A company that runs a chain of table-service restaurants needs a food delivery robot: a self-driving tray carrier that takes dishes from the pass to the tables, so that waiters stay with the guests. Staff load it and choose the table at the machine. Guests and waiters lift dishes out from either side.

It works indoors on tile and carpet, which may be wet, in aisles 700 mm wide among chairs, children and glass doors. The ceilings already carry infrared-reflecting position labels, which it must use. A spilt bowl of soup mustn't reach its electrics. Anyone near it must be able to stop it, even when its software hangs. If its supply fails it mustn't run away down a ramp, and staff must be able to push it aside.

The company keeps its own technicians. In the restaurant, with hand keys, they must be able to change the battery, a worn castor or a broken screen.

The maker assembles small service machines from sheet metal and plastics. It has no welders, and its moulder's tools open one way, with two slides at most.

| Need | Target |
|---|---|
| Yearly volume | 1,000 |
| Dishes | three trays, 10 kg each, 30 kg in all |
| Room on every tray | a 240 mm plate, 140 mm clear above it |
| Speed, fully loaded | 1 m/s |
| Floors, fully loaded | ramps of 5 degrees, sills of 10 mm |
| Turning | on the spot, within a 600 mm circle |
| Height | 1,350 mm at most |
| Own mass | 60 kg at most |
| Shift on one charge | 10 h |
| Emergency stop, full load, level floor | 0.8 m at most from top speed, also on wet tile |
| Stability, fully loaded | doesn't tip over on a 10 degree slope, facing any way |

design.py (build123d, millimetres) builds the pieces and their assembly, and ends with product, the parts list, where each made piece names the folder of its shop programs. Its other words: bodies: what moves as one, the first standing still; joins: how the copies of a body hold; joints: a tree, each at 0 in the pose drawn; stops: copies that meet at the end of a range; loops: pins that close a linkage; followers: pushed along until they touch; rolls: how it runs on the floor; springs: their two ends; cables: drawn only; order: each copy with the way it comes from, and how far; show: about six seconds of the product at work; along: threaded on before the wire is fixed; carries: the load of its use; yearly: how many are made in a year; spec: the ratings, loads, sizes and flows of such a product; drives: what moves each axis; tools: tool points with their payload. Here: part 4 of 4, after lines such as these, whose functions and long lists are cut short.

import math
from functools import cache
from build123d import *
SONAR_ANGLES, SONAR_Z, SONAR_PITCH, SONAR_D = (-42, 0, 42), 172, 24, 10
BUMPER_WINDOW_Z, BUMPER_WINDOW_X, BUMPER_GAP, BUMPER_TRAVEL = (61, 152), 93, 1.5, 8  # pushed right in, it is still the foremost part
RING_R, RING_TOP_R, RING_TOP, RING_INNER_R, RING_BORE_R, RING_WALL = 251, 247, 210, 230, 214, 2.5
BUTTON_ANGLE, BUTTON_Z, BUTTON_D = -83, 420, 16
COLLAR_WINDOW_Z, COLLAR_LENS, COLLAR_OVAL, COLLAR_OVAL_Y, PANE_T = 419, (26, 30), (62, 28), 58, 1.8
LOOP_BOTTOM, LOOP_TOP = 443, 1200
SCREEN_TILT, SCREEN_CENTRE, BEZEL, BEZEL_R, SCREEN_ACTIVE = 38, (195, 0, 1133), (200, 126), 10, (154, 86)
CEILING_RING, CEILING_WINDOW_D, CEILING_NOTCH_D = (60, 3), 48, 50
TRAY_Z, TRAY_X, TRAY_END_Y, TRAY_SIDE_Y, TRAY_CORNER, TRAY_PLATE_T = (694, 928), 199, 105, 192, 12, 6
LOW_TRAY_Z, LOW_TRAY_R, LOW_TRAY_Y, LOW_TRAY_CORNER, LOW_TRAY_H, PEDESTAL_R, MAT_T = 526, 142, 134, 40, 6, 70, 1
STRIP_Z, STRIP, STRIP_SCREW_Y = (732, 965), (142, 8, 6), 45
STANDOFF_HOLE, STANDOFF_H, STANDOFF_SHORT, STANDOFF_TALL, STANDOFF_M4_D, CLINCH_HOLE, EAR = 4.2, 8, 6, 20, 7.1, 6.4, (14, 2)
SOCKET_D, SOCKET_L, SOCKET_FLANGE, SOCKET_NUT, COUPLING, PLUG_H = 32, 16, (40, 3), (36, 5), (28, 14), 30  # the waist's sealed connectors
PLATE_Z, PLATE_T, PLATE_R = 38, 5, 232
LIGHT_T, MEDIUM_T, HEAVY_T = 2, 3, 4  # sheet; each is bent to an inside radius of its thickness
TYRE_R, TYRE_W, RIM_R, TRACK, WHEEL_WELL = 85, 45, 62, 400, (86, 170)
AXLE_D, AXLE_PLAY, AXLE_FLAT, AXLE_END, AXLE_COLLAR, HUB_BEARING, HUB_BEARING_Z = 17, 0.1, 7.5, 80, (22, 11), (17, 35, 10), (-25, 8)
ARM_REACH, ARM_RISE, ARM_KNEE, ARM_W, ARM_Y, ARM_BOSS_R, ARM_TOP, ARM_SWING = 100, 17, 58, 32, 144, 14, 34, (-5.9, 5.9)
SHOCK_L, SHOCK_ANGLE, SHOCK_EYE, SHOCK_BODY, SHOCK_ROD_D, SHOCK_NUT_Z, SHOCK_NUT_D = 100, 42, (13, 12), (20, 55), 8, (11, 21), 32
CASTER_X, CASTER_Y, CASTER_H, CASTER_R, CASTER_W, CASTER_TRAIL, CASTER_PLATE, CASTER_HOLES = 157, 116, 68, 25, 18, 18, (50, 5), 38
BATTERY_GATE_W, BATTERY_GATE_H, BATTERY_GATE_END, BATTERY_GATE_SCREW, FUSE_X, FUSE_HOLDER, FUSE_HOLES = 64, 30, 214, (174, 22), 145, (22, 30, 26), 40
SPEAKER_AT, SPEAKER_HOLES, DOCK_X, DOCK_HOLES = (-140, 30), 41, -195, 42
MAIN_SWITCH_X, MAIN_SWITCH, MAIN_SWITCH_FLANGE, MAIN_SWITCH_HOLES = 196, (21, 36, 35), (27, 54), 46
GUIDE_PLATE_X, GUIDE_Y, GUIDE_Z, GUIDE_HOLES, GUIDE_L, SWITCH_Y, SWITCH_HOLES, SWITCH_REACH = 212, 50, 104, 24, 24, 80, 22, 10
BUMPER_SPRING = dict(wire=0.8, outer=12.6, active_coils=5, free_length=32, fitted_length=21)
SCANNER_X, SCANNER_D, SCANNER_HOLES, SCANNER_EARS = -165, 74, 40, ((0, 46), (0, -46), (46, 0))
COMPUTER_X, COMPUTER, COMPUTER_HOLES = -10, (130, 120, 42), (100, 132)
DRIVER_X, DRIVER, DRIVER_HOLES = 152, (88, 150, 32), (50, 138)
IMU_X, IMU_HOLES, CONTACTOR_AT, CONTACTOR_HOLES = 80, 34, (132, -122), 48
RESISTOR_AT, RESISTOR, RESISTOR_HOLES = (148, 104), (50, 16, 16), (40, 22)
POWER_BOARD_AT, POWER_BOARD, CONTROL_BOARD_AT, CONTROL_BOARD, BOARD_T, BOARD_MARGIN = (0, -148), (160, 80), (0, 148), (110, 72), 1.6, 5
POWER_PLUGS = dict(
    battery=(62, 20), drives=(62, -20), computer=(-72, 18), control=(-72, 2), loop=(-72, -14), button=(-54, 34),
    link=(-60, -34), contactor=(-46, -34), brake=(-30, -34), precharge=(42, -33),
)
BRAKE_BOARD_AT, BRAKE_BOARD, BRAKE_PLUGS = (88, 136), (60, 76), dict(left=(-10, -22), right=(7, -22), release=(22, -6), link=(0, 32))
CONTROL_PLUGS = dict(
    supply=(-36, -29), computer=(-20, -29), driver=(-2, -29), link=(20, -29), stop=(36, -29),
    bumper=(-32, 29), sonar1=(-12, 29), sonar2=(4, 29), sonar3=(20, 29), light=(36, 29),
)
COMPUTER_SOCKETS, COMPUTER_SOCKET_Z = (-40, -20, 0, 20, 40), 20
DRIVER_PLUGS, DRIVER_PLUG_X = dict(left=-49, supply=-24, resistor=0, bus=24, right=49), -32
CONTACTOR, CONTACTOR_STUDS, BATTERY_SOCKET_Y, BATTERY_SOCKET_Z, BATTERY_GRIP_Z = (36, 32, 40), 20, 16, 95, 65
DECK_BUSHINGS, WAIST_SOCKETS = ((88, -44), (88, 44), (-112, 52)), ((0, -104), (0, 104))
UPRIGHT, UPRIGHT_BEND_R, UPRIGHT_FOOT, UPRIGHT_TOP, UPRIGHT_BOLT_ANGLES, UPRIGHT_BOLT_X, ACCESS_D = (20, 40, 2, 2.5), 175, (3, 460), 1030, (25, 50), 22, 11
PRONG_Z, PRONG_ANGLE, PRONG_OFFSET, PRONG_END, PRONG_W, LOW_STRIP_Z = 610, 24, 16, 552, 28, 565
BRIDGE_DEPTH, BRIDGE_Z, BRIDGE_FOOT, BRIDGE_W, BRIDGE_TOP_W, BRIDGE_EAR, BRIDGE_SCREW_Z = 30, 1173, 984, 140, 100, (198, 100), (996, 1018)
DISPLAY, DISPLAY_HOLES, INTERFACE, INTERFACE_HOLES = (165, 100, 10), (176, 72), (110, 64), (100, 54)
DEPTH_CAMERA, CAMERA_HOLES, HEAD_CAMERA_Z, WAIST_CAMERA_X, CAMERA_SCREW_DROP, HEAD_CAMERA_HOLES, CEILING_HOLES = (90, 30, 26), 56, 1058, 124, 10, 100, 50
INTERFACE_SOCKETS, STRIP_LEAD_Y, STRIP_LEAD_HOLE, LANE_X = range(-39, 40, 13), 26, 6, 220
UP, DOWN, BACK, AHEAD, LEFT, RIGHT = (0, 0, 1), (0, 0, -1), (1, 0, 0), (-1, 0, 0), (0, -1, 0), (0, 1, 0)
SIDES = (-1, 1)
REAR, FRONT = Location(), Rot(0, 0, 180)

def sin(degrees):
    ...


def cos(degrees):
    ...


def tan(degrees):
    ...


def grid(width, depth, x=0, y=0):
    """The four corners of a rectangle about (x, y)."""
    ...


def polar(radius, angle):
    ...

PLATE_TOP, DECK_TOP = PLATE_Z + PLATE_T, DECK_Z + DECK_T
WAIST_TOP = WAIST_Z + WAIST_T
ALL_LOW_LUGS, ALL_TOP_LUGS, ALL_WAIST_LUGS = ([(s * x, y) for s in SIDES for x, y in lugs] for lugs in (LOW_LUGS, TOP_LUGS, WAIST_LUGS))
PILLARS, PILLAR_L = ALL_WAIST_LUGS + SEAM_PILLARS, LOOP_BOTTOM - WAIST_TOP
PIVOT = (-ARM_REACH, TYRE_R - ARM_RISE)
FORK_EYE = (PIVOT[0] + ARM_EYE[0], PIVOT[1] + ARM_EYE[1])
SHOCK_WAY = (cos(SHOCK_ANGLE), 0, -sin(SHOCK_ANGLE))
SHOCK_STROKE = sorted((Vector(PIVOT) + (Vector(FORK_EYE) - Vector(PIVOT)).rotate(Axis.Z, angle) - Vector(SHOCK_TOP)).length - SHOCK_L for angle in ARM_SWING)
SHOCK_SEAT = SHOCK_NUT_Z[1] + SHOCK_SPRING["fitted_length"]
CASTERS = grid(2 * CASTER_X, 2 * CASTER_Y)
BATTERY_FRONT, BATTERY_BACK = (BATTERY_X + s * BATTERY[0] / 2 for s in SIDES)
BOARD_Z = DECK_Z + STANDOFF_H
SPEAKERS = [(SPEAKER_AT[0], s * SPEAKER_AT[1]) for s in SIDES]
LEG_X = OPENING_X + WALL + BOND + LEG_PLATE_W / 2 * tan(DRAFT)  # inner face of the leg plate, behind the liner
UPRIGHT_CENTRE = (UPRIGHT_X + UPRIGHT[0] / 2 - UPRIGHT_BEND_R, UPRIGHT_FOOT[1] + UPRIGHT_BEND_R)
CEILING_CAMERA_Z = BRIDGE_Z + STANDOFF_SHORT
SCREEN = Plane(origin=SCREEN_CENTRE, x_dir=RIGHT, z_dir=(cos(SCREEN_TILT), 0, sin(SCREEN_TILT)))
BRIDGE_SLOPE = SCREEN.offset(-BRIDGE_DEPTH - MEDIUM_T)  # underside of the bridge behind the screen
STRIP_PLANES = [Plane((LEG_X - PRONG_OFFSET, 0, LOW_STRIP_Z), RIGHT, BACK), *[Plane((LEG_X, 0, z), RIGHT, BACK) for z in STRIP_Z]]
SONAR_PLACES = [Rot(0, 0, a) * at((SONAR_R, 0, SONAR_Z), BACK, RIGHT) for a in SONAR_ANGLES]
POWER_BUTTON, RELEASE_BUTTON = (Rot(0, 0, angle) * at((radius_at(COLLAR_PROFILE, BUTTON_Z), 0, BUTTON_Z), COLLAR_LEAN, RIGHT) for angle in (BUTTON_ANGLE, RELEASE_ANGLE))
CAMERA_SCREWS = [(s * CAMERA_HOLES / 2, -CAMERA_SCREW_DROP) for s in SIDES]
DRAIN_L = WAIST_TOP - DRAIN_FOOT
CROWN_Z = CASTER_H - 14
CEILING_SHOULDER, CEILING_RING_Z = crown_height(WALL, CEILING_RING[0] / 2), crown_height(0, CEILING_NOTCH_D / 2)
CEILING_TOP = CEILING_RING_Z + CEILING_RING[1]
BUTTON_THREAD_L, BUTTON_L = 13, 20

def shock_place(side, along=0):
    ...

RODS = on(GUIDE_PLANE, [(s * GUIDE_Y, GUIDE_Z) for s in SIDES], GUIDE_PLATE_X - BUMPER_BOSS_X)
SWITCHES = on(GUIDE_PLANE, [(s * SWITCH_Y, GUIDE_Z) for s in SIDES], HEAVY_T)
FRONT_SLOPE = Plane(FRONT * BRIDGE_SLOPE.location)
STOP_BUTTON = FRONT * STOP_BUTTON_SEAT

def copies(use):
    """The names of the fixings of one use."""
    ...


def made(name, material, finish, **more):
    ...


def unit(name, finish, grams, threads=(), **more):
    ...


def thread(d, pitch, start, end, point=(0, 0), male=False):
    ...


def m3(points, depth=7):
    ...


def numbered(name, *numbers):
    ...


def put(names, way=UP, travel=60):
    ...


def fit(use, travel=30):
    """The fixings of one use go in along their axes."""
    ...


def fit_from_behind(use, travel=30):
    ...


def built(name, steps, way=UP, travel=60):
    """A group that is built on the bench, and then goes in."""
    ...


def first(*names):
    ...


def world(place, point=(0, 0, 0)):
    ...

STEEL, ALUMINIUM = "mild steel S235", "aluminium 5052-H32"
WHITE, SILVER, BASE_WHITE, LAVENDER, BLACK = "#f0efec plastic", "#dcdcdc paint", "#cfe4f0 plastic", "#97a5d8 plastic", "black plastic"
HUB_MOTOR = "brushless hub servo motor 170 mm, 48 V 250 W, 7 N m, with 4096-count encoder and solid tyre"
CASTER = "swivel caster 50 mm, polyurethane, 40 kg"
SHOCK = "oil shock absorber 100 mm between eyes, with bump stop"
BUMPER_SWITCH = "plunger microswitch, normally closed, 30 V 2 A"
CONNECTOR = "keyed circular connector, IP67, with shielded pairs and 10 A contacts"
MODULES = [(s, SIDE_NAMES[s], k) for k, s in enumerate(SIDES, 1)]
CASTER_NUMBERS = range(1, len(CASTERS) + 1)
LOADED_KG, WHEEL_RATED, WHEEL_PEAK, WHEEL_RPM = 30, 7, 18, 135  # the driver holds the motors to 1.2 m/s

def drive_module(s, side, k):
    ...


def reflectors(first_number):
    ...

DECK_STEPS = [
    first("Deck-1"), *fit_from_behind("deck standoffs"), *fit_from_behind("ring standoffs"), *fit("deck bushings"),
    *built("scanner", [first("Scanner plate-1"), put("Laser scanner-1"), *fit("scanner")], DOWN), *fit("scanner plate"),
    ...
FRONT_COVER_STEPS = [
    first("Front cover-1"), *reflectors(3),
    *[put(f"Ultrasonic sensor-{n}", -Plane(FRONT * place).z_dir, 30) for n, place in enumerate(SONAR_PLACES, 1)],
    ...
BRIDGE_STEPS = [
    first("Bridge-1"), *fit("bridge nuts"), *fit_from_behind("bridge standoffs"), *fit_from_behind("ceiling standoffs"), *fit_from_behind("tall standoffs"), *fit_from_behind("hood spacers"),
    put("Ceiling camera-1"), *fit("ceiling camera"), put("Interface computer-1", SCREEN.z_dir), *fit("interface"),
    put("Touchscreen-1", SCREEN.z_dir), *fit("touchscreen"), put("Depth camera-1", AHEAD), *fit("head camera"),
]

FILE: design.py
WAIST_STEPS = [
    first("Waist plate-1"), *fit_from_behind("skirt standoffs"), *fit("waist sockets"), *fit("socket nuts"),
    put(numbered("Pillar", *range(1, len(PILLARS) + 1))), *fit("pillars"), put("Waist gasket-1", UP, 70),
]
LOOP_FRAME_STEPS = [
    first("Neck cheek-1"), *fit("neck dowels"), *fit_from_behind(("lug standoff", 1)), put(numbered("Upright", 1, 2), LEFT),
    *built("second cheek", [first("Neck cheek-2"), *fit_from_behind(("lug standoff", 2))], LEFT), *fit("upright bolts", 65), *fit("upright nuts"),
    *built("rear leg", [first("Leg plate-1"), put(numbered("Dish sensor", 1, 2, 3), AHEAD), *fit("dish sensors")], AHEAD), put("Leg plate-2", BACK), *fit("leg plates"), *fit("cable clips"),
    *built("bridge", BRIDGE_STEPS, UP, 100), *fit("bridge"),
]
GATE_STEPS = [first("Battery gate-1"), put("Main switch-1", DOWN), *fit("main switch"), put("Fuse holder-1"), *fit("fuse holder")]
# What a service needs goes in last: hoods, low tray, base covers and battery each come off with all else in place.
ORDER = [
    first("Base plate-1"), *fit("dowels"), *fit("cover pegs"), put(numbered("Caster bracket", *CASTER_NUMBERS)), *fit("caster brackets"),
    *[put([f"Caster {part}-{n}" for part in ("plate", "fork", "wheel")], DOWN, 80) for n in CASTER_NUMBERS], *fit("casters"),
    put(numbered("Droop buffer", 1, 2)), put(numbered("Speaker", 1, 2)), *fit("speakers"), put("Dock contacts-1", DOWN), *fit("dock"),
    *[step for module in MODULES for step in drive_module(*module)], *fit("cheeks"),
    put("Stop angle-1"), *fit("battery stop"), put("Battery pad-1", BACK),
    *[step for k in (1, 2) for step in built(f"strap {k}", [first(f"Battery strap-{k}"), *fit(("strap nuts", k))], UP, 160)], *fit("battery straps"),
    put(numbered("Lower post", 1, 2, 3, 4), UP, 160), *fit("posts"), *fit("studs"),
    *built("deck", DECK_STEPS), put(numbered("Upper post", 1, 2, 3, 4), UP, 140),
    *[step for s, side, k in MODULES for step in built(f"{side} hub cap", [first(f"Hub cap-{k}"), put(f"Wheel ring-{k}", (0, -s, 0)), put(f"Cap bracket-{k}", (0, -s, 0)), *fit(("hub cap", k))], (0, s, 0))],
    *fit("cap brackets"),
    *built("light ring", [first("Light ring-1"), put("LED strip-1", DOWN)], UP, 220), *fit("light ring"),
    *built("waist", WAIST_STEPS), *fit("waist plate"), put("Drain pipe-1", UP, DRAIN_L + 10), put("Skirt-1", UP, 250), *fit("skirt"),
    *built("waist camera", [first("Camera bracket-1"), put("Wide camera-1", AHEAD), *fit("waist camera")]), *fit("camera bracket"),
    *built("loop frame", LOOP_FRAME_STEPS), *fit("neck"), *fit("loop plugs"), *fit("tray posts", 40), *fit("post screws", 50),
    *built("front collar", [first("Front collar-1"), put("Collar window-1", BACK, 200)], AHEAD, 200),
    *built("rear collar", [
        first("Rear collar-1"), put("Power button-1", Plane(POWER_BUTTON).z_dir), *fit("power button"), put("Brake release button-1", Plane(RELEASE_BUTTON).z_dir), *fit("release button"),
    ], BACK, 200),
    *built("rear skin", [first("Rear skin-1"), *fit("rear inserts")], BACK, 260), *built("front skin", [first("Front skin-1"), *fit("front inserts")], AHEAD, 260), *fit("skins"),
    put("Left liner-1", LEFT, 260), put("Right liner-1", RIGHT, 260), *fit("liner"), *fit("liner lugs"),
    *[step for n, way in enumerate([AHEAD] * 4 + [BACK] * 4, 1) for step in built(f"tray bracket {n}", [first(f"Tray bracket-{n}"), put(f"Tray spacer-{n}", way, 20)], way)], *fit("tray brackets"),
    *[step for k, z in enumerate(TRAY_Z, 1) for step in (*built(f"tray {k}", [first(f"Tray-{k}"), put(f"Tray plate-{k}", DOWN)], LEFT, 400), *fit(("tray", z)))],
    {"put": ["Low tray-1"], "path": [[0, 0, 45], [0, -400, 0]]}, {"put": ["Tray mat-1"], "path": [[0, 0, 10], [0, -400, 0]]},
    *built("front hood", [first("Front hood-1"), *fit(("hood inserts", "Front")), put("Emergency stop button-1", Plane(STOP_BUTTON).z_dir), *fit("stop button")], FRONT_SLOPE.z_dir, 150),
    *built("rear hood", [first("Rear hood-1"), *fit(("hood inserts", "Rear")), put("Bezel-1", SCREEN.z_dir), put("Screen gasket-1", -SCREEN.z_dir)], SCREEN.z_dir, 150),
    put("Camera ring-1"), *fit("hoods"),
    *built("sensor head", [first("Sensor head-1"), *fit("head inserts"), put("Head window-1", AHEAD)], AHEAD), *fit("sensor head"),
    put("Battery-1", BACK, 360), {"group": "battery gate", "steps": GATE_STEPS}, {"put": ["@battery gate"], "path": [[0, 0, 12], [160, 0, 0]]},
    {"put": copies("battery gate"), "path": [[0, 0, 45], [120, 0, 0]]},
    *built("front cover", FRONT_COVER_STEPS, AHEAD, 280), *built("rear cover", [first("Rear cover-1"), *reflectors(1)], BACK, 280), *fit("cover ends"),
]


# ================================================================ cables
def cable(d, *corners, finish="black rubber", arm=None):
    """Straight runs between corners, which are rounded to a little over three diameters; a motor's lead ends on its arm."""
    points = [Vector(p) for p in corners]
    ways = [(b - a).normalized() for a, b in zip(points, points[1:])]
    through = [(points[0], ways[0])]
    for corner, before, after in zip(points[1:], ways, ways[1:]):
        lead = 3.3 * d * tan(before.get_angle(after) / 2)
        through += [(corner - before * lead, before), (corner + after * lead, after)]
    through.append((points[-1], ways[-1]))
    bodies = ["frame"] * (len(through) - 2) + [arm or "frame"] * 2
    return {"d": d, "finish": finish, "through": [[body, list(point), list(way)] for body, (point, way) in zip(bodies, through)]}


def rise(point, z):
    """From a point straight up or down to a height."""
    return [point, (point[0], point[1], z)]


def drop(z, point):
    return rise(point, z)[::-1]


def plug(board_at, plugs, name, dy=0):
    return board_at[0] + plugs[name][0], board_at[1] + plugs[name][1] + dy, BOARD_Z + BOARD_T


def power(name, dy=0):
    return plug(POWER_BOARD_AT, POWER_PLUGS, name, dy)


def control(name, dx=0):
    return plug((CONTROL_BOARD_AT[0] + dx, CONTROL_BOARD_AT[1]), CONTROL_PLUGS, name)


def brake(name):
    return plug(BRAKE_BOARD_AT, BRAKE_PLUGS, name)


def driver(name, dy=0):
    return DRIVER_X + DRIVER_PLUG_X, DRIVER_PLUGS[name] + dy, DECK_TOP + DRIVER[2] + 8


def computer(end, n, out):
    """From a socket of the navigation computer straight out."""
    return [(COMPUTER_X + end * (COMPUTER[0] / 2 + 3 + reach), COMPUTER_SOCKETS[n], DECK_TOP + COMPUTER_SOCKET_Z) for reach in (0, out)]


def way_through(bushing_at, dx, dy, *heights):
    return [(bushing_at[0] + dx, bushing_at[1] + dy, z) for z in heights]


def past_waist(d, below, socket, offset, heights, above, finish="black rubber"):
    """A lead from the deck up to a waist socket, and its second part from the plug on."""
    x, y = WAIST_SOCKETS[socket][0] + offset[0], WAIST_SOCKETS[socket][1] + offset[1]
    return cable(d, *below, *drop(heights[0], (x, y, WAIST_TOP - SOCKET_L)), finish=finish), cable(d, *rise((x, y, WAIST_TOP + PLUG_H), heights[1]), *above, finish=finish)


def up_the_leg(end, y):
    """Beside an upright, round its bend."""
    return [(end * (UPRIGHT_CENTRE[0] + (UPRIGHT_BEND_R + 2) * sin(a)), y, UPRIGHT_CENTRE[1] - (UPRIGHT_BEND_R + 2) * cos(a)) for a in (0, 20, 40, 60, 81)]


def interface(n, y, x=LANE_X, height=13):
    """From the rear leg's top into a socket of the interface computer."""
    corner = BRIDGE_SLOPE.from_local_coords((0, 0, height))
    return [(x, y, UPRIGHT_TOP + 2), (x, INTERFACE_SOCKETS[n], corner.Z - (x - corner.X) / tan(SCREEN_TILT)), BRIDGE_SLOPE.from_local_coords((INTERFACE_SOCKETS[n], -INTERFACE[1] / 2, height))]


def contactor(side):
    return CONTACTOR_AT[0] + side * CONTACTOR_STUDS / 2, CONTACTOR_AT[1], DECK_TOP + CONTACTOR[2] + 6


def motor_lead(s, side):
    bushing_at = DECK_BUSHINGS[s > 0]
    return cable(
        6, *rise(driver(side, 4 * s), 235), *rise((134, s * 53, 262), 296), *way_through(bushing_at, 4, s * 5, 296, 170), (110, s * 70, 140), (100, s * 108, 125), (40, s * 106, 140), (0, s * 72, 130),
        (0, s * 72, TYRE_R), (0, s * (TRACK / 2 - AXLE_END), TYRE_R), arm=f"{side} arm",
    )


def sonar_lead(n, dx, dy, level):
    place = FRONT * SONAR_PLACES[n]
    back = [world(place, (0, -2, -depth)) for depth in (14.6, 70)]
    return cable(3, *back, *way_through(DECK_BUSHINGS[2], dx, dy, SONAR_Z - 12 + 5 * n, level), (-104 + 4 * n, 150, level), *drop(level, control(f"sonar{n + 1}")))


def switch_lead(n, dx, dy, level):
    """The leads of both bumper switches end side by side in one four-pole plug."""
    back = [world(SWITCHES[n], (0, 0, depth)) for depth in (20, 45)]
    return cable(3, *back, *way_through(DECK_BUSHINGS[2], dx, dy, 135, level), (-112, 150, level), *drop(level, control("bumper", 5 * (n - 0.5))))


def dish_lead(n, x):
    back = [STRIP_PLANES[n].from_local_coords((STRIP_LEAD_Y, 0, depth)) for depth in (0, 16 if n == 0 else x - LEG_X)]
    return cable(2.4, *back, *[(x, STRIP_LEAD_Y, PRONG_Z + 20)] * (n == 0), *interface(2 + n, STRIP_LEAD_Y, x, 15 - 2 * n))


RED, GREY, BLUE = "red rubber", "grey rubber", "blue rubber"
BATTERY_OUT, BATTERY_IN = ((BATTERY_BACK + 10, s * BATTERY_SOCKET_Y, PLATE_TOP + BATTERY_SOCKET_Z) for s in SIDES)
FUSE_IN, FUSE_OUT = ((FUSE_X, s * 8, PLATE_TOP + MEDIUM_T + FUSE_HOLDER[2]) for s in SIDES)
LIGHT_LEAD = [(*polar(r, 77), z) for r, z in ((RING_INNER_R + 2.4, 203), (RING_TOP_R - 3, 203), (RING_TOP_R - 3, DECK_TOP + 1.5), (RING_BORE_R - 10, DECK_TOP + 1.5), (RING_BORE_R - 10, 222))]

# Rails:
#   48 V: battery, 15 Ah, 20 A at most > 20 A fuse > main switch and breaker > power board > contactor > servo driver, 2 x 15 A.
#     The leads of the battery gate have slack for it to be laid aside.
#     A relay first charges the driver through 100 ohm, and the contactor closes only at 90% of the battery's voltage.
#     The driver's chopper puts what the battery won't take into the brake resistor from 58 V on; the converters bear 76 V.
#   48 V, 3 A: dock contacts > the battery's charge socket, which its protection board keeps dead until the dock answers.
#   12 V, 1.4 A: first converter of the power board > navigation computer, whose USB ports feed the scanner, the inertial unit and the three cameras.
#   12 V, 2 A: second converter > contactor and relays, control board, the driver's logic and encoders, and interface computer.
#   5 V, 0.5 A and 3.3 V: on the control board, for the ultrasonic sensors and the controller.
# Power button: it starts both converters, and the controller holds them on. At a second press it lets go once the computers have shut down.
# Each hub motor and its encoder: one hybrid lead to the servo driver, which also brakes it. The driver hears the control board on CAN.
# Stop circuit: 12 V > emergency stop button > a transistor that the controller holds on and its watchdog lets go > RUN.
#   RUN is wired to the driver's quick-stop input: without it the driver brakes by itself at 1.2 m/s2, 1 s from full speed.
#   The driver speeds up at 0.5 m/s2 and reverses at 0.3 m/s at most. It brakes with 4.2 N m a wheel at most, 100 N in all; 120 N would lift the rear casters.
#   1.2 s after RUN falls, a timer of the power board drops the contactor.
# Brake board: it rectifies both motors' phases. As the contactor drops, or the supply fails, one relay puts 2.7 ohm across them: 5 A and 77 N from full speed.
#   A capacitor holds a second relay for 1.3 s or more after RUN falls; it then shorts the resistor, and the robot creeps down 5 degrees at 0.2 m/s at most.
#   Brake release button: latched in, it opens this circuit, so that the robot can be wheeled even with a flat battery; its second pole keeps the contactor open.
# Bumper: both switches in series > the driver's forward limit input. It brakes, and then drives only backward until the bumper is free.
# Control board: ultrasonic sensors, LED strip, the driver's voltage (which shows a welded contactor), and a serial line to the navigation computer.
# Interface computer: touchscreen, dish sensors, speakers, and Ethernet to the navigation computer.
# All leads above the waist plate end in the two loop plugs. A lead of several cores is drawn as one line, without its other plugs
CABLES = [
    cable(7, BATTERY_OUT, *drop(BATTERY_OUT[2], FUSE_IN), finish=RED),
    cable(7, *rise(FUSE_OUT, 108), *drop(108, (MAIN_SWITCH_X, 4, PLATE_TOP + MAIN_SWITCH[2])), finish=RED),
    cable(7, *rise((MAIN_SWITCH_X, -4, PLATE_TOP + MAIN_SWITCH[2]), 168), *way_through(DECK_BUSHINGS[0], 2, 5, 168, 310), (40, -60, 310), *drop(280, power("battery")), finish=RED),
    cable(5, *rise((DOCK_X, 0, PLATE_Z + 14), 90), (-105, 10, 175), *drop(175, (BATTERY_IN[0] + 24, *BATTERY_IN[1:])), BATTERY_IN, finish=RED),
    cable(4, *rise(power("drives", 3.6), 255), *drop(255, contactor(-1)), finish=RED),
    cable(4, *rise(contactor(1), 250), (155, -40, 250), *drop(250, driver("supply", -5)), finish=RED),
    cable(4, *rise(power("drives", -3.6), 262), (170, -130, 262), (165, -20, 262), *drop(262, driver("supply", 5))),
    cable(2.4, *rise(power("precharge"), 232), (100, -184, 232), *[(contactor(1)[0], contactor(1)[1] - reach, contactor(1)[2] - 3) for reach in (26, 4)], finish=RED),
    cable(4, *rise(driver("resistor"), 244), (160, 30, 244), *drop(244, (*RESISTOR_AT, DECK_TOP + RESISTOR[2]))),
    *[motor_lead(s, side) for s, side, k in MODULES],
    cable(4, *rise(driver("left", 6), 268), (100, 88, 268), *drop(268, brake("left"))),
    cable(4, *rise(driver("right", -6), 244), (103, 66, 244), *drop(244, brake("right"))),
    cable(3, *rise(power("brake"), 272), (20, -100, 272), (50, 100, 272), *drop(272, brake("link")), finish=GREY),
    cable(4, *rise(power("computer"), 235), (-118, -100, 235), (-122, -62, 208), *computer(-1, 0, 30)[::-1], finish=RED),
    cable(4, *rise(power("control"), 245), (-30, -100, 245), *drop(245, control("supply")), finish=RED),
    cable(3, *rise(power("link"), 258), (-36, -100, 258), *drop(258, control("link")), finish=GREY),
    cable(3, *rise(power("contactor"), 228), (20, -116, 228), (94, -114, 228), (96, CONTACTOR_AT[1], 205), (CONTACTOR_AT[0] - CONTACTOR[0] / 2, CONTACTOR_AT[1], 205)),
    cable(3, *computer(1, 4, 14), (72, 40, 236), (20, 80, 236), *drop(236, control("computer")), finish=GREY),
    cable(4, *rise(control("driver"), 250), (60, 20, 250), *drop(250, driver("bus")), finish=BLUE),
    cable(2.4, *rise((IMU_X + 8, -6, DECK_TOP + 16), 224), *drop(224, computer(1, 3, 12)[1]), computer(1, 3, 0)[0], finish=GREY),
    cable(3, (SCANNER_X + SCANNER_D / 2, 0, DECK_TOP + 10), (SCANNER_X + 50, 0, DECK_TOP + 10), *computer(-1, 2, 14)[::-1], finish=GREY),
    *past_waist(4, rise(power("loop"), 280), 0, (-1, -8), (335, 450), [*up_the_leg(1, -46), *interface(0, -46)], RED),
    *past_waist(5, [*computer(1, 1, 44), (102, -20, 330), (40, -70, 340)], 0, (7, 1), (345, 440), [*up_the_leg(1, -38), *interface(1, -38)], BLUE),
    *past_waist(4, [*computer(-1, 1, 16), (-94, -20, 330)], 0, (-2, 7), (350, 440), [*up_the_leg(-1, -38), (-LANE_X, -38, 1000), *drop(1024, (-234, -38, HEAD_CAMERA_Z - DEPTH_CAMERA[1] / 2))], GREY),
    *past_waist(3, rise(power("button"), 300), 0, (-8, -1), (345, 434), [(-14, -122, 434), (-6, -130, 412), *[world(POWER_BUTTON, (0, 0, -BUTTON_L - reach)) for reach in (14, 0)]]),
    *past_waist(4, [*computer(-1, 3, 16), (-94, 20, 335)], 1, (-8, -2), (355, 438), [(-60, 90, 438), *[(reach - WAIST_CAMERA_X, 54, COLLAR_WINDOW_Z) for reach in (34, 0)]], GREY),
    *past_waist(3.5, [*computer(-1, 4, 14), (-92, 40, 315)], 1, (-1, -8), (345, 447), [*up_the_leg(-1, 38), (-LANE_X, 38, 1062), (-124, 20, BRIDGE_Z + 7), *[(-reach - CEILING_RING[0] / 2, 0, CEILING_CAMERA_Z + 5) for reach in (40, 0)]], GREY),
    *past_waist(3, rise(control("stop"), 300), 1, (-3, 7), (345, 454), [*up_the_leg(-1, 46), (-LANE_X, 44, 1062), (-207, 69, 1079), (-143, 69, 1160), world(STOP_BUTTON, (0, 1 - BUTTON_D / 2, 3 - BUTTON_L))]),
    *past_waist(4, rise(brake("release"), 320), 1, (0, 0), (320, 436), [(-28, 122, 436), (-8, 126, 408), *[world(RELEASE_BUTTON, (0, 0, -BUTTON_L - reach)) for reach in (16, 0)]], RED),
    *past_waist(3, [*rise((*SPEAKERS[0], PLATE_TOP + 26), 174), *way_through(DECK_BUSHINGS[1], 2, -6, 169, 310)], 1, (7, -2), (350, 445), [*up_the_leg(1, 38), *interface(5, 38)]),
    *past_waist(3, [*rise((*SPEAKERS[1], PLATE_TOP + 26), 85), *way_through(DECK_BUSHINGS[2], 6, -4, 120, 300)], 1, (4, 6), (356, 452), [*up_the_leg(1, 46), *interface(6, 46)]),
    *[sonar_lead(n, *place) for n, place in enumerate(((-7, 3, 228), (-7, -3, 234), (-2, -7, 240)))],
    *[switch_lead(n, *place) for n, place in enumerate(((5, 5, 214), (0, 7, 221)))],
    cable(2, *LIGHT_LEAD, *drop(222, control("light"))),
    *[dish_lead(n, x) for n, x in enumerate((LANE_X + 7, LANE_X + 3, LANE_X - 1))],
    cable(0.5, *[BRIDGE_SLOPE.from_local_coords((0, y, z)) for y, z in ((26, STANDOFF_H + BOARD_T), (26, 13), (40, 13), (40, STANDOFF_TALL))], finish="#c8842c plastic"),
]

product = {
    "name": "Restaurant food delivery robot",
    "yearly": 1000,
    "pieces": {
        **made("Base plate", STEEL, "black paint"), **made("Deck", STEEL, "zinc steel"), **made("Waist plate", STEEL, "zinc steel"),
        **made("Caster bracket", STEEL, "black paint"), **made("Left cheek", STEEL, "zinc steel"), **made("Right cheek", STEEL, "zinc steel"),
        **made("Axle clamp", STEEL, "zinc steel"), **made("Battery strap", STEEL, "zinc steel"), **made("Stop angle", STEEL, "zinc steel"),
        **made("Scanner plate", STEEL, "zinc steel"), **made("Guide plate", STEEL, "zinc steel"), **made("Cap bracket", STEEL, "black paint"),
        **made("Camera bracket", STEEL, "zinc steel"), **made("Neck cheek", STEEL, "zinc steel"), **made("Leg plate", ALUMINIUM, "aluminium"),
        **made("Tray bracket", STEEL, "black paint"), **made("Bridge", ALUMINIUM, "aluminium"), **made("Tray plate", ALUMINIUM, "aluminium"),
        **made("Upright", "aluminium 6063-T6", "aluminium"), **made("Swing arm", "aluminium 6061-T6", "aluminium"), **made("Pillar", "aluminium 6061-T6", "aluminium"),
        **made("Lower post", "free-cutting steel 11SMnPb30", "zinc steel"), **made("Upper post", "free-cutting steel 11SMnPb30", "zinc steel"),
        **made("Pivot pin", "stainless steel 303", "stainless steel"), **made("Bumper rod", "stainless steel 303", "stainless steel"), **made("Guide bush", "acetal (POM)", WHITE),
        **made("Shock spring", "spring steel", "black paint"), **made("Bumper spring", "stainless steel 304", "stainless steel"),
        **made("Battery pad", "foam", "black rubber"), **made("Screen gasket", "foam", "black rubber"),
        **made("Tray mat", "rubber EPDM", "#b4b2b4 plastic"),
        **made("Power board", "FR4", "green plastic"), **made("Control board", "FR4", "green plastic"),
        **made("Front cover", "ABS", BASE_WHITE), **made("Rear cover", "ABS", BASE_WHITE), **made("Bumper", "ABS", BASE_WHITE), **made("Hub cap", "ABS", BASE_WHITE),
        **made("Wheel ring", "PC", "#2a7cb4 plastic"), **made("Light ring", "PC", "#5feaf8 plastic"), **made("Reflector", "acrylic", "#8c2438 plastic"),
        **made("Skirt", "ABS", SILVER), **made("Front collar", "ABS", WHITE), **made("Rear collar", "ABS", WHITE), **made("Collar window", "PC", BLACK),
        **made("Front skin", "ABS", WHITE), **made("Rear skin", "ABS", WHITE), **made("Front hood", "ABS", WHITE), **made("Rear hood", "ABS", WHITE),
        **made("Bezel", "ABS", "#4a5254 plastic"), **made("Sensor head", "ABS", WHITE), **made("Head window", "acrylic", BLACK),
        **made("Left liner", "ABS", LAVENDER), **made("Right liner", "ABS", LAVENDER), **made("Tray", "ABS", "#e6e5ee plastic"), **made("Low tray", "ABS", WHITE),
        **made("Cover stay", STEEL, "zinc steel"), **made("Drain pipe", "aluminium 6063-T6", "aluminium"),
        **made("Battery gate", STEEL, "zinc steel"), **made("Shock sleeve", "stainless steel 303", "stainless steel"),
        **made("Waist gasket", "foam", "black rubber"), **made("Brake board", "FR4", "green plastic"),
        "Hub motor stator": unit(HUB_MOTOR, "steel", 1350), "Hub motor bearing": unit(HUB_MOTOR, "steel", 40),
        "Hub motor rotor": unit(HUB_MOTOR, "dark grey paint", 1100), "Tyre": unit(HUB_MOTOR, "black rubber", 450, material="rubber"),
        "Caster plate": unit(CASTER, "zinc steel", 120, [thread(5, 0.8, CASTER_H, CASTER_H - CASTER_PLATE[1], p) for p in grid(CASTER_HOLES, CASTER_HOLES)]),
        "Caster fork": unit(CASTER, "zinc steel", 85), "Caster wheel": unit(CASTER, "#55585c plastic", 45),
        "Shock body": unit(SHOCK, "aluminium", 55, [thread(SHOCK_BODY[0], 1, SHOCK_NUT_Z[0] - 1, SHOCK_NUT_Z[1] + 10, male=True)]),
        "Shock rod": unit(SHOCK, "chrome", 45), "Bump stop": unit(SHOCK, "black rubber", 2, material="rubber"),
        "Preload nut": unit("self-locking slotted ring nut M20 x 1, with nylon insert", "zinc steel", 28, [thread(SHOCK_BODY[0], 1, 0, SHOCK_NUT_Z[1] - SHOCK_NUT_Z[0])]),
        "Droop buffer": unit("rubber buffer 20 x 20 with M6 stud", "black rubber", 10, [thread(6, 1, 0, -PLATE_T, male=True)], material="rubber"),
        "Pivot bush": unit("flanged polymer plain bearing 12 x 14 x 10", "#3c3c3c plastic", 1, material="acetal (POM)"),
        "Shock bush": unit("flanged polymer plain bearing 10 x 12 x 5", "#3c3c3c plastic", 0.5, material="acetal (POM)"),
        "Fuse holder": unit("covered blade fuse holder with fuse, 58 V DC 20 A", BLACK, 25),
        "Battery": unit("lithium-ion battery pack 48 V 15 Ah with protection board and thermistor", "#2a62c8 plastic", 4500),
        "Main switch": unit("rocker main switch with circuit breaker, 60 V DC 20 A", BLACK, 40),
        "Dock contacts": unit("charging contact block, 2 poles, 60 V 5 A", "brass", 45),
        "Drive contactor": unit("DC contactor 60 V 30 A, coil 12 V 2 W", BLACK, 110),
        "Servo driver": unit("two-channel hub servo driver 48 V, 2 x 15 A, CAN, with 12 V logic supply, quick-stop and limit inputs and brake chopper", "black paint", 480),
        "Brake resistor": unit("aluminium-housed wirewound resistor 15 ohm 50 W, 250 W for 5 s", "brass", 35),
        "Navigation computer": unit("fanless navigation computer 12 V 10 W with two antennas", "dark grey paint", 850),
        "Interface computer": unit("interface computer board 12 V 4 W with audio amplifier, all ports on locking wire-to-board headers", "green plastic", 70),
        "Touchscreen": unit("7 inch touchscreen 1024 x 600, 3 W", "#16283c plastic", 260),
        "Inertial unit": unit("inertial sensor module, USB 5 V", BLACK, 30),
        "Laser scanner": unit("laser scanner 25 m, 5 V 2 W", BLACK, 190, m3(grid(SCANNER_HOLES, SCANNER_HOLES))),
        "Depth camera": unit("stereo depth camera, USB 5 V 1.5 W", "dark grey paint", 80),
        "Wide camera": unit("stereo depth camera, baseline 116 mm, USB 5 V 1.5 W", "dark grey paint", 110, m3(CAMERA_SCREWS)),
        "Ceiling camera": unit("infrared label camera, 120 degrees, USB 5 V 1 W", "#303236 plastic", 50, [thread(CEILING_WINDOW_D, 0.75, CEILING_SHOULDER, CEILING_TOP, male=True)]),
        "Camera ring": unit("lens lock ring M48 x 0.75, anodised aluminium", "#303236 paint", 8, [thread(CEILING_WINDOW_D, 0.75, 0, CEILING_RING[1])]),
        "Ultrasonic sensor": unit("ultrasonic range sensor 5 V, two transducers", BLACK, 12),
        "Dish sensor": unit("infrared dish sensor bar 5 V", BLACK, 12, m3([(s * STRIP_SCREW_Y, 0) for s in SIDES], 5)),
        "Speaker": unit("speaker 50 mm, 4 ohm 3 W", "black paint", 70),
        "LED strip": unit("LED strip 12 V 5 W, cyan, self-adhesive", "#9ff4ff plastic", 45),
        "Bumper switch": unit(BUMPER_SWITCH, BLACK, 9), "Switch plunger": unit(BUMPER_SWITCH, "red plastic", 1),
        "Power button": unit("push button 16 mm, 30 V 2 A", WHITE, 18, [thread(BUTTON_D, 1, 0, -BUTTON_THREAD_L, male=True)]),
        "Brake release button": unit("latching push button 16 mm, two poles, normally closed, 30 V 10 A", WHITE, 20, [thread(BUTTON_D, 1, 0, -BUTTON_THREAD_L, male=True)]),
        "Emergency stop button": unit("emergency stop button 16 mm, latching, twist release, normally closed, 30 V 3 A", "red plastic", 24, [thread(BUTTON_D, 1, 0, -BUTTON_THREAD_L, male=True)]),
        "Cable clip": unit("self-adhesive nylon cable clip", BLACK, 1, material="PA6"),
        "Hood spacer": unit("self-clinching through-hole standoff 7.1 x 5.1 x 6", "zinc steel", 0.9), "Tray spacer": unit("self-clinching through-hole standoff 7.1 x 4.3 x 8", "zinc steel", 1.6),
        "Tray post": unit("round spacer 10 x 6.3 x 32", "zinc steel", 12),
        "Deck bushing": unit("nylon snap bushing for a 28 mm hole in 4 mm plate", BLACK, 2, material="PA6"),
        "Waist socket": unit(f"panel socket of a {CONNECTOR}", "nickel", 55, [thread(SOCKET_D, 1.5, 0, -SOCKET_L, male=True), thread(COUPLING[0], 1, SOCKET_FLANGE[1], COUPLING[1], male=True)]),
        "Loop plug": unit(f"cable plug of a {CONNECTOR}", BLACK, 40, [thread(COUPLING[0], 1, SOCKET_FLANGE[1] + 1, COUPLING[1])]),
        "Socket nut": unit("lock nut M32 x 1.5", "nickel", 13, [thread(SOCKET_D, 1.5, 0, SOCKET_NUT[1])]),
        **{f"Button screw {size}": {"bought": f"ISO7380 {size}"} for size in ("M3x8", "M4x6", "M4x8", "M4x12", "M4x16", "M5x8", "M5x10", "M8x20")},
        **{f"Cap screw {size}": {"bought": f"ISO4762 {size}"} for size in ("M6x12", "M6x25", "M6x45", "M6x55")},
        "Countersunk screw M4x12": {"bought": "ISO10642 M4x12"}, "Dowel pin": {"bought": "ISO2338 4x10"},
        **{f"Standoff {size}": {"bought": f"STANDOFF {size}"} for size in ("M3x6", "M3x8", "M3x20", "M4x8")},
        "Tapping screw": {"bought": "TAPPING 4.2x13"}, "Stud M8x40": {"bought": "ROD M8x40"}, "Lock nut M6": {"bought": "ISO7040 M6"},
        "Button nut": {"bought": "ISO4035 M16x1"}, "Clinch nut M5": {"bought": "CLINCH M5"},
        "Insert M4": {"bought": "INSERT M4x8"}, "Insert M5": {"bought": "INSERT M5x8"}, "Rod clip": {"bought": "DIN6799 6"},
    },
    "bodies": {
        "frame": ["Base plate-1"],
        **{f"{side} arm": [f"Swing arm-{k}", f"Axle clamp-{k}", f"Hub motor stator-{k}", *numbered("Hub motor bearing", 2 * k - 1, 2 * k), *[n for use in ("bushes", "clamp", "fork bolt", "fork nut") for n in copies((use, s))]] for s, side, k in MODULES},
        **{f"{side} wheel": [f"Hub motor rotor-{k}", f"Tyre-{k}"] for s, side, k in MODULES},
        **{f"{side} shock": [f"Shock body-{k}", f"Preload nut-{k}", f"Shock spring-{k}", *copies(("shock bushes", s))] for s, side, k in MODULES},
        **{f"{side} shock rod": [f"Shock rod-{k}", f"Bump stop-{k}"] for s, side, k in MODULES},
        **{f"caster fork {n}": [f"Caster fork-{n}"] for n in CASTER_NUMBERS},
        **{f"caster wheel {n}": [f"Caster wheel-{n}"] for n in CASTER_NUMBERS},
        "bumper": ["Bumper-1", *copies("bumper inserts"), *numbered("Bumper rod", 1, 2), *numbered("Rod clip", 1, 2)],
        **{f"plunger {n}": [f"Switch plunger-{n}"] for n in (1, 2)},
    },
    "joins": [
        *[[name, "Deck-1", "press"] for use in ("deck standoffs", "ring standoffs") for name in copies(use)],
        *[[name, "Bridge-1", "press"] for use in ("bridge standoffs", "ceiling standoffs", "tall standoffs", "hood spacers", "bridge nuts") for name in copies(use)],
        *[[name, host, "press"] for use, host in (("dowels", "Base plate-1"), ("cover pegs", "Base plate-1"), ("neck dowels", "Neck cheek-1"), ("skirt standoffs", "Waist plate-1")) for name in copies(use)],
        *[[name, f"Neck cheek-{k}", "press"] for k in (1, 2) for name in copies(("lug standoff", k))],
        *[[name, f"Tray bracket-{n}", "press"] for n, name in enumerate(copies("tray spacers"), 1)],
        *[[name, f"Shock body-{k}", "press"] for s, side, k in MODULES for name in copies(("shock bushes", s))],
        *[[name, f"Battery strap-{k}", "press"] for k in (1, 2) for name in copies(("strap nuts", k))],
        # The knurled inserts are melted in with a hot tool
        *[[name, host, "press"] for use, host in (("rear inserts", "Rear skin-1"), ("front inserts", "Front skin-1"), ("head inserts", "Sensor head-1"), ("bumper inserts", "Bumper-1")) for name in copies(use)],
        *[[name, f"{end} hood-1", "press"] for end in ("Rear", "Front") for name in copies(("hood inserts", end))],
        *[[name, f"Swing arm-{k}", "press"] for s, side, k in MODULES for name in copies(("bushes", s))],
        *[[f"Reflector-{n}", "Rear cover-1" if n < 3 else "Front cover-1", "glue"] for n in (1, 2, 3, 4)],
        *[[f"Ultrasonic sensor-{n}", "Front cover-1", "glue"] for n in (1, 2, 3)],
        *[[f"Wheel ring-{n}", f"Hub cap-{n}", "glue"] for n in (1, 2)],
        *[[f"Tray plate-{n}", f"Tray-{n}", "glue"] for n in (1, 2)],  # elastic adhesive
        *[[name, "Deck-1", "snap"] for name in copies("deck bushings")],
        ["Waist gasket-1", "Waist plate-1", "glue"], ["Drain pipe-1", "Waist plate-1", "glue"], *[["Low tray-1", f"Neck cheek-{k}", "rests"] for k in (1, 2)],
        *[[f"Pillar-{n}", "Front collar-1" if x < 0 else "Rear collar-1", "snap"] for n, (x, y) in enumerate(ALL_WAIST_LUGS, 1)],
        *[[name, f"Leg plate-{1 + k // 4}", "glue"] for k, name in enumerate(copies("cable clips"))],
        ["Battery pad-1", "Stop angle-1", "glue"], ["LED strip-1", "Light ring-1", "glue"], ["Collar window-1", "Front collar-1", "glue"], ["Bezel-1", "Rear hood-1", "glue"],
        ["Head window-1", "Sensor head-1", "glue"], ["Screen gasket-1", "Bezel-1", "glue"], ["Tray mat-1", "Low tray-1", "rests"],
    ],

    "joints": [
        *[joint for s, side, k in MODULES for joint in (
            {"name": f"{side} suspension", "type": "hinge", "on": "frame", "moves": f"{side} arm", "at": [PIVOT[0], s * ARM_Y, PIVOT[1]], "axis": LEFT, "range": ARM_SWING},
            {"name": f"{side} wheel", "type": "hinge", "on": f"{side} arm", "moves": f"{side} wheel", "at": [0, s * TRACK / 2, TYRE_R], "axis": LEFT},
            {"name": f"{side} shock swing", "type": "hinge", "on": "frame", "moves": f"{side} shock", "at": world(shock_place(s)), "axis": LEFT},
            {"name": f"{side} shock stroke", "type": "slide", "on": f"{side} shock", "moves": f"{side} shock rod", "at": world(shock_place(s, SHOCK_BODY[1])), "axis": SHOCK_WAY, "range": SHOCK_STROKE},
        )],
        *[joint for n, (x, y) in enumerate(CASTERS, 1) for joint in (
            {"name": f"caster swivel {n}", "type": "hinge", "on": "frame", "moves": f"caster fork {n}", "at": [x, y, CROWN_Z + 2], "axis": UP},
            {"name": f"caster wheel {n}", "type": "hinge", "on": f"caster fork {n}", "moves": f"caster wheel {n}", "at": [x + CASTER_TRAIL, y, CASTER_R], "axis": LEFT},
        )],
        # A hit near one end also swings the bumper by up to 1.3 degrees about the far rod's clip
        {"name": "bumper", "type": "slide", "on": "frame", "moves": "bumper", "at": [-GUIDE_PLATE_X, 0, GUIDE_Z], "axis": BACK, "range": [0, BUMPER_TRAVEL]},
        *[{"name": f"bumper switch {n}", "type": "slide", "on": "frame", "moves": f"plunger {n}", "at": world(place), "axis": BACK, "range": [0, BUMPER_TRAVEL]} for n, place in enumerate(SWITCHES, 1)],
    ],
    "loops": [{"between": [f"{side} shock rod", f"{side} arm"], "at": [FORK_EYE[0], s * ARM_Y, FORK_EYE[1]], "axis": LEFT} for s, side, k in MODULES],
    "stops": [
        *[{"joint": f"{side} suspension", "at": ARM_SWING[0], "between": [f"Swing arm-{k}", f"Droop buffer-{k}"]} for s, side, k in MODULES],
        *[{"joint": f"{side} suspension", "at": ARM_SWING[1], "between": [f"Bump stop-{k}", f"Shock body-{k}"]} for s, side, k in MODULES],
        {"joint": "bumper", "at": 0, "between": ["Rod clip-1", "Guide bush-1"]},
        {"joint": "bumper", "at": BUMPER_TRAVEL, "between": ["Bumper rod-1", "Guide plate-1"]},
    ],
    "followers": [{"joint": f"bumper switch {n}", "between": [f"Switch plunger-{n}", "Bumper-1"], "toward": -1} for n in (1, 2)],
    "springs": [
        *[{"copy": f"Shock spring-{k}", "from": [f"{side} shock", world(shock_place(s, SHOCK_NUT_Z[1]))], "to": [f"{side} shock rod", world(shock_place(s, SHOCK_SEAT))]} for s, side, k in MODULES],
        *[{"copy": f"Bumper spring-{n}", "from": ["bumper", world(rod)], "to": ["frame", world(rod, (0, 0, BUMPER_SPRING["fitted_length"]))]} for n, rod in enumerate(RODS, 1)],
    ],
    "rolls": {"along": AHEAD, "wheels": [*[[f"{side} wheel", f"Tyre-{k}"] for s, side, k in MODULES], *[[f"caster wheel {n}", f"Caster wheel-{n}"] for n in CASTER_NUMBERS]]},
    "drives": [{"joint": f"{side} wheel", "by": [f"Hub motor stator-{k}", f"Hub motor rotor-{k}"], "rated": WHEEL_RATED, "peak": WHEEL_PEAK, "speed": 6 * WHEEL_RPM} for s, side, k in MODULES],
    "tools": [{"on": name, "at": [0, 0, z], "payload_kg": LOADED_KG / 3} for name, z in zip(("Low tray-1", "Tray-1", "Tray-2"), (LOW_TRAY_Z - MAT_T, *TRAY_Z))],
    "carries": [{"on": [name], "newtons": 100} for name in ("Low tray-1", "Tray-1", "Tray-2")],
    "cables": CABLES,
    "order": ORDER,
    "show": [
        {"light": True, "seconds": 0.5},
        {"move": {"roll": 900}, "seconds": 2.2},
        {"move": {"bumper": BUMPER_TRAVEL}, "seconds": 0.4},
        {"move": {"bumper": 0}, "seconds": 0.3},
        {"move": {f"caster swivel {n}": 180 for n in CASTER_NUMBERS}, "seconds": 0.6},
        {"move": {"roll": 0}, "seconds": 2.2},
    ],
    "spec": {"size": [519, 506, LOOP_TOP + CEILING_RING[1]], "grams": 50000, "volts": 48, "watts": 52, "run_hours": 10},
}
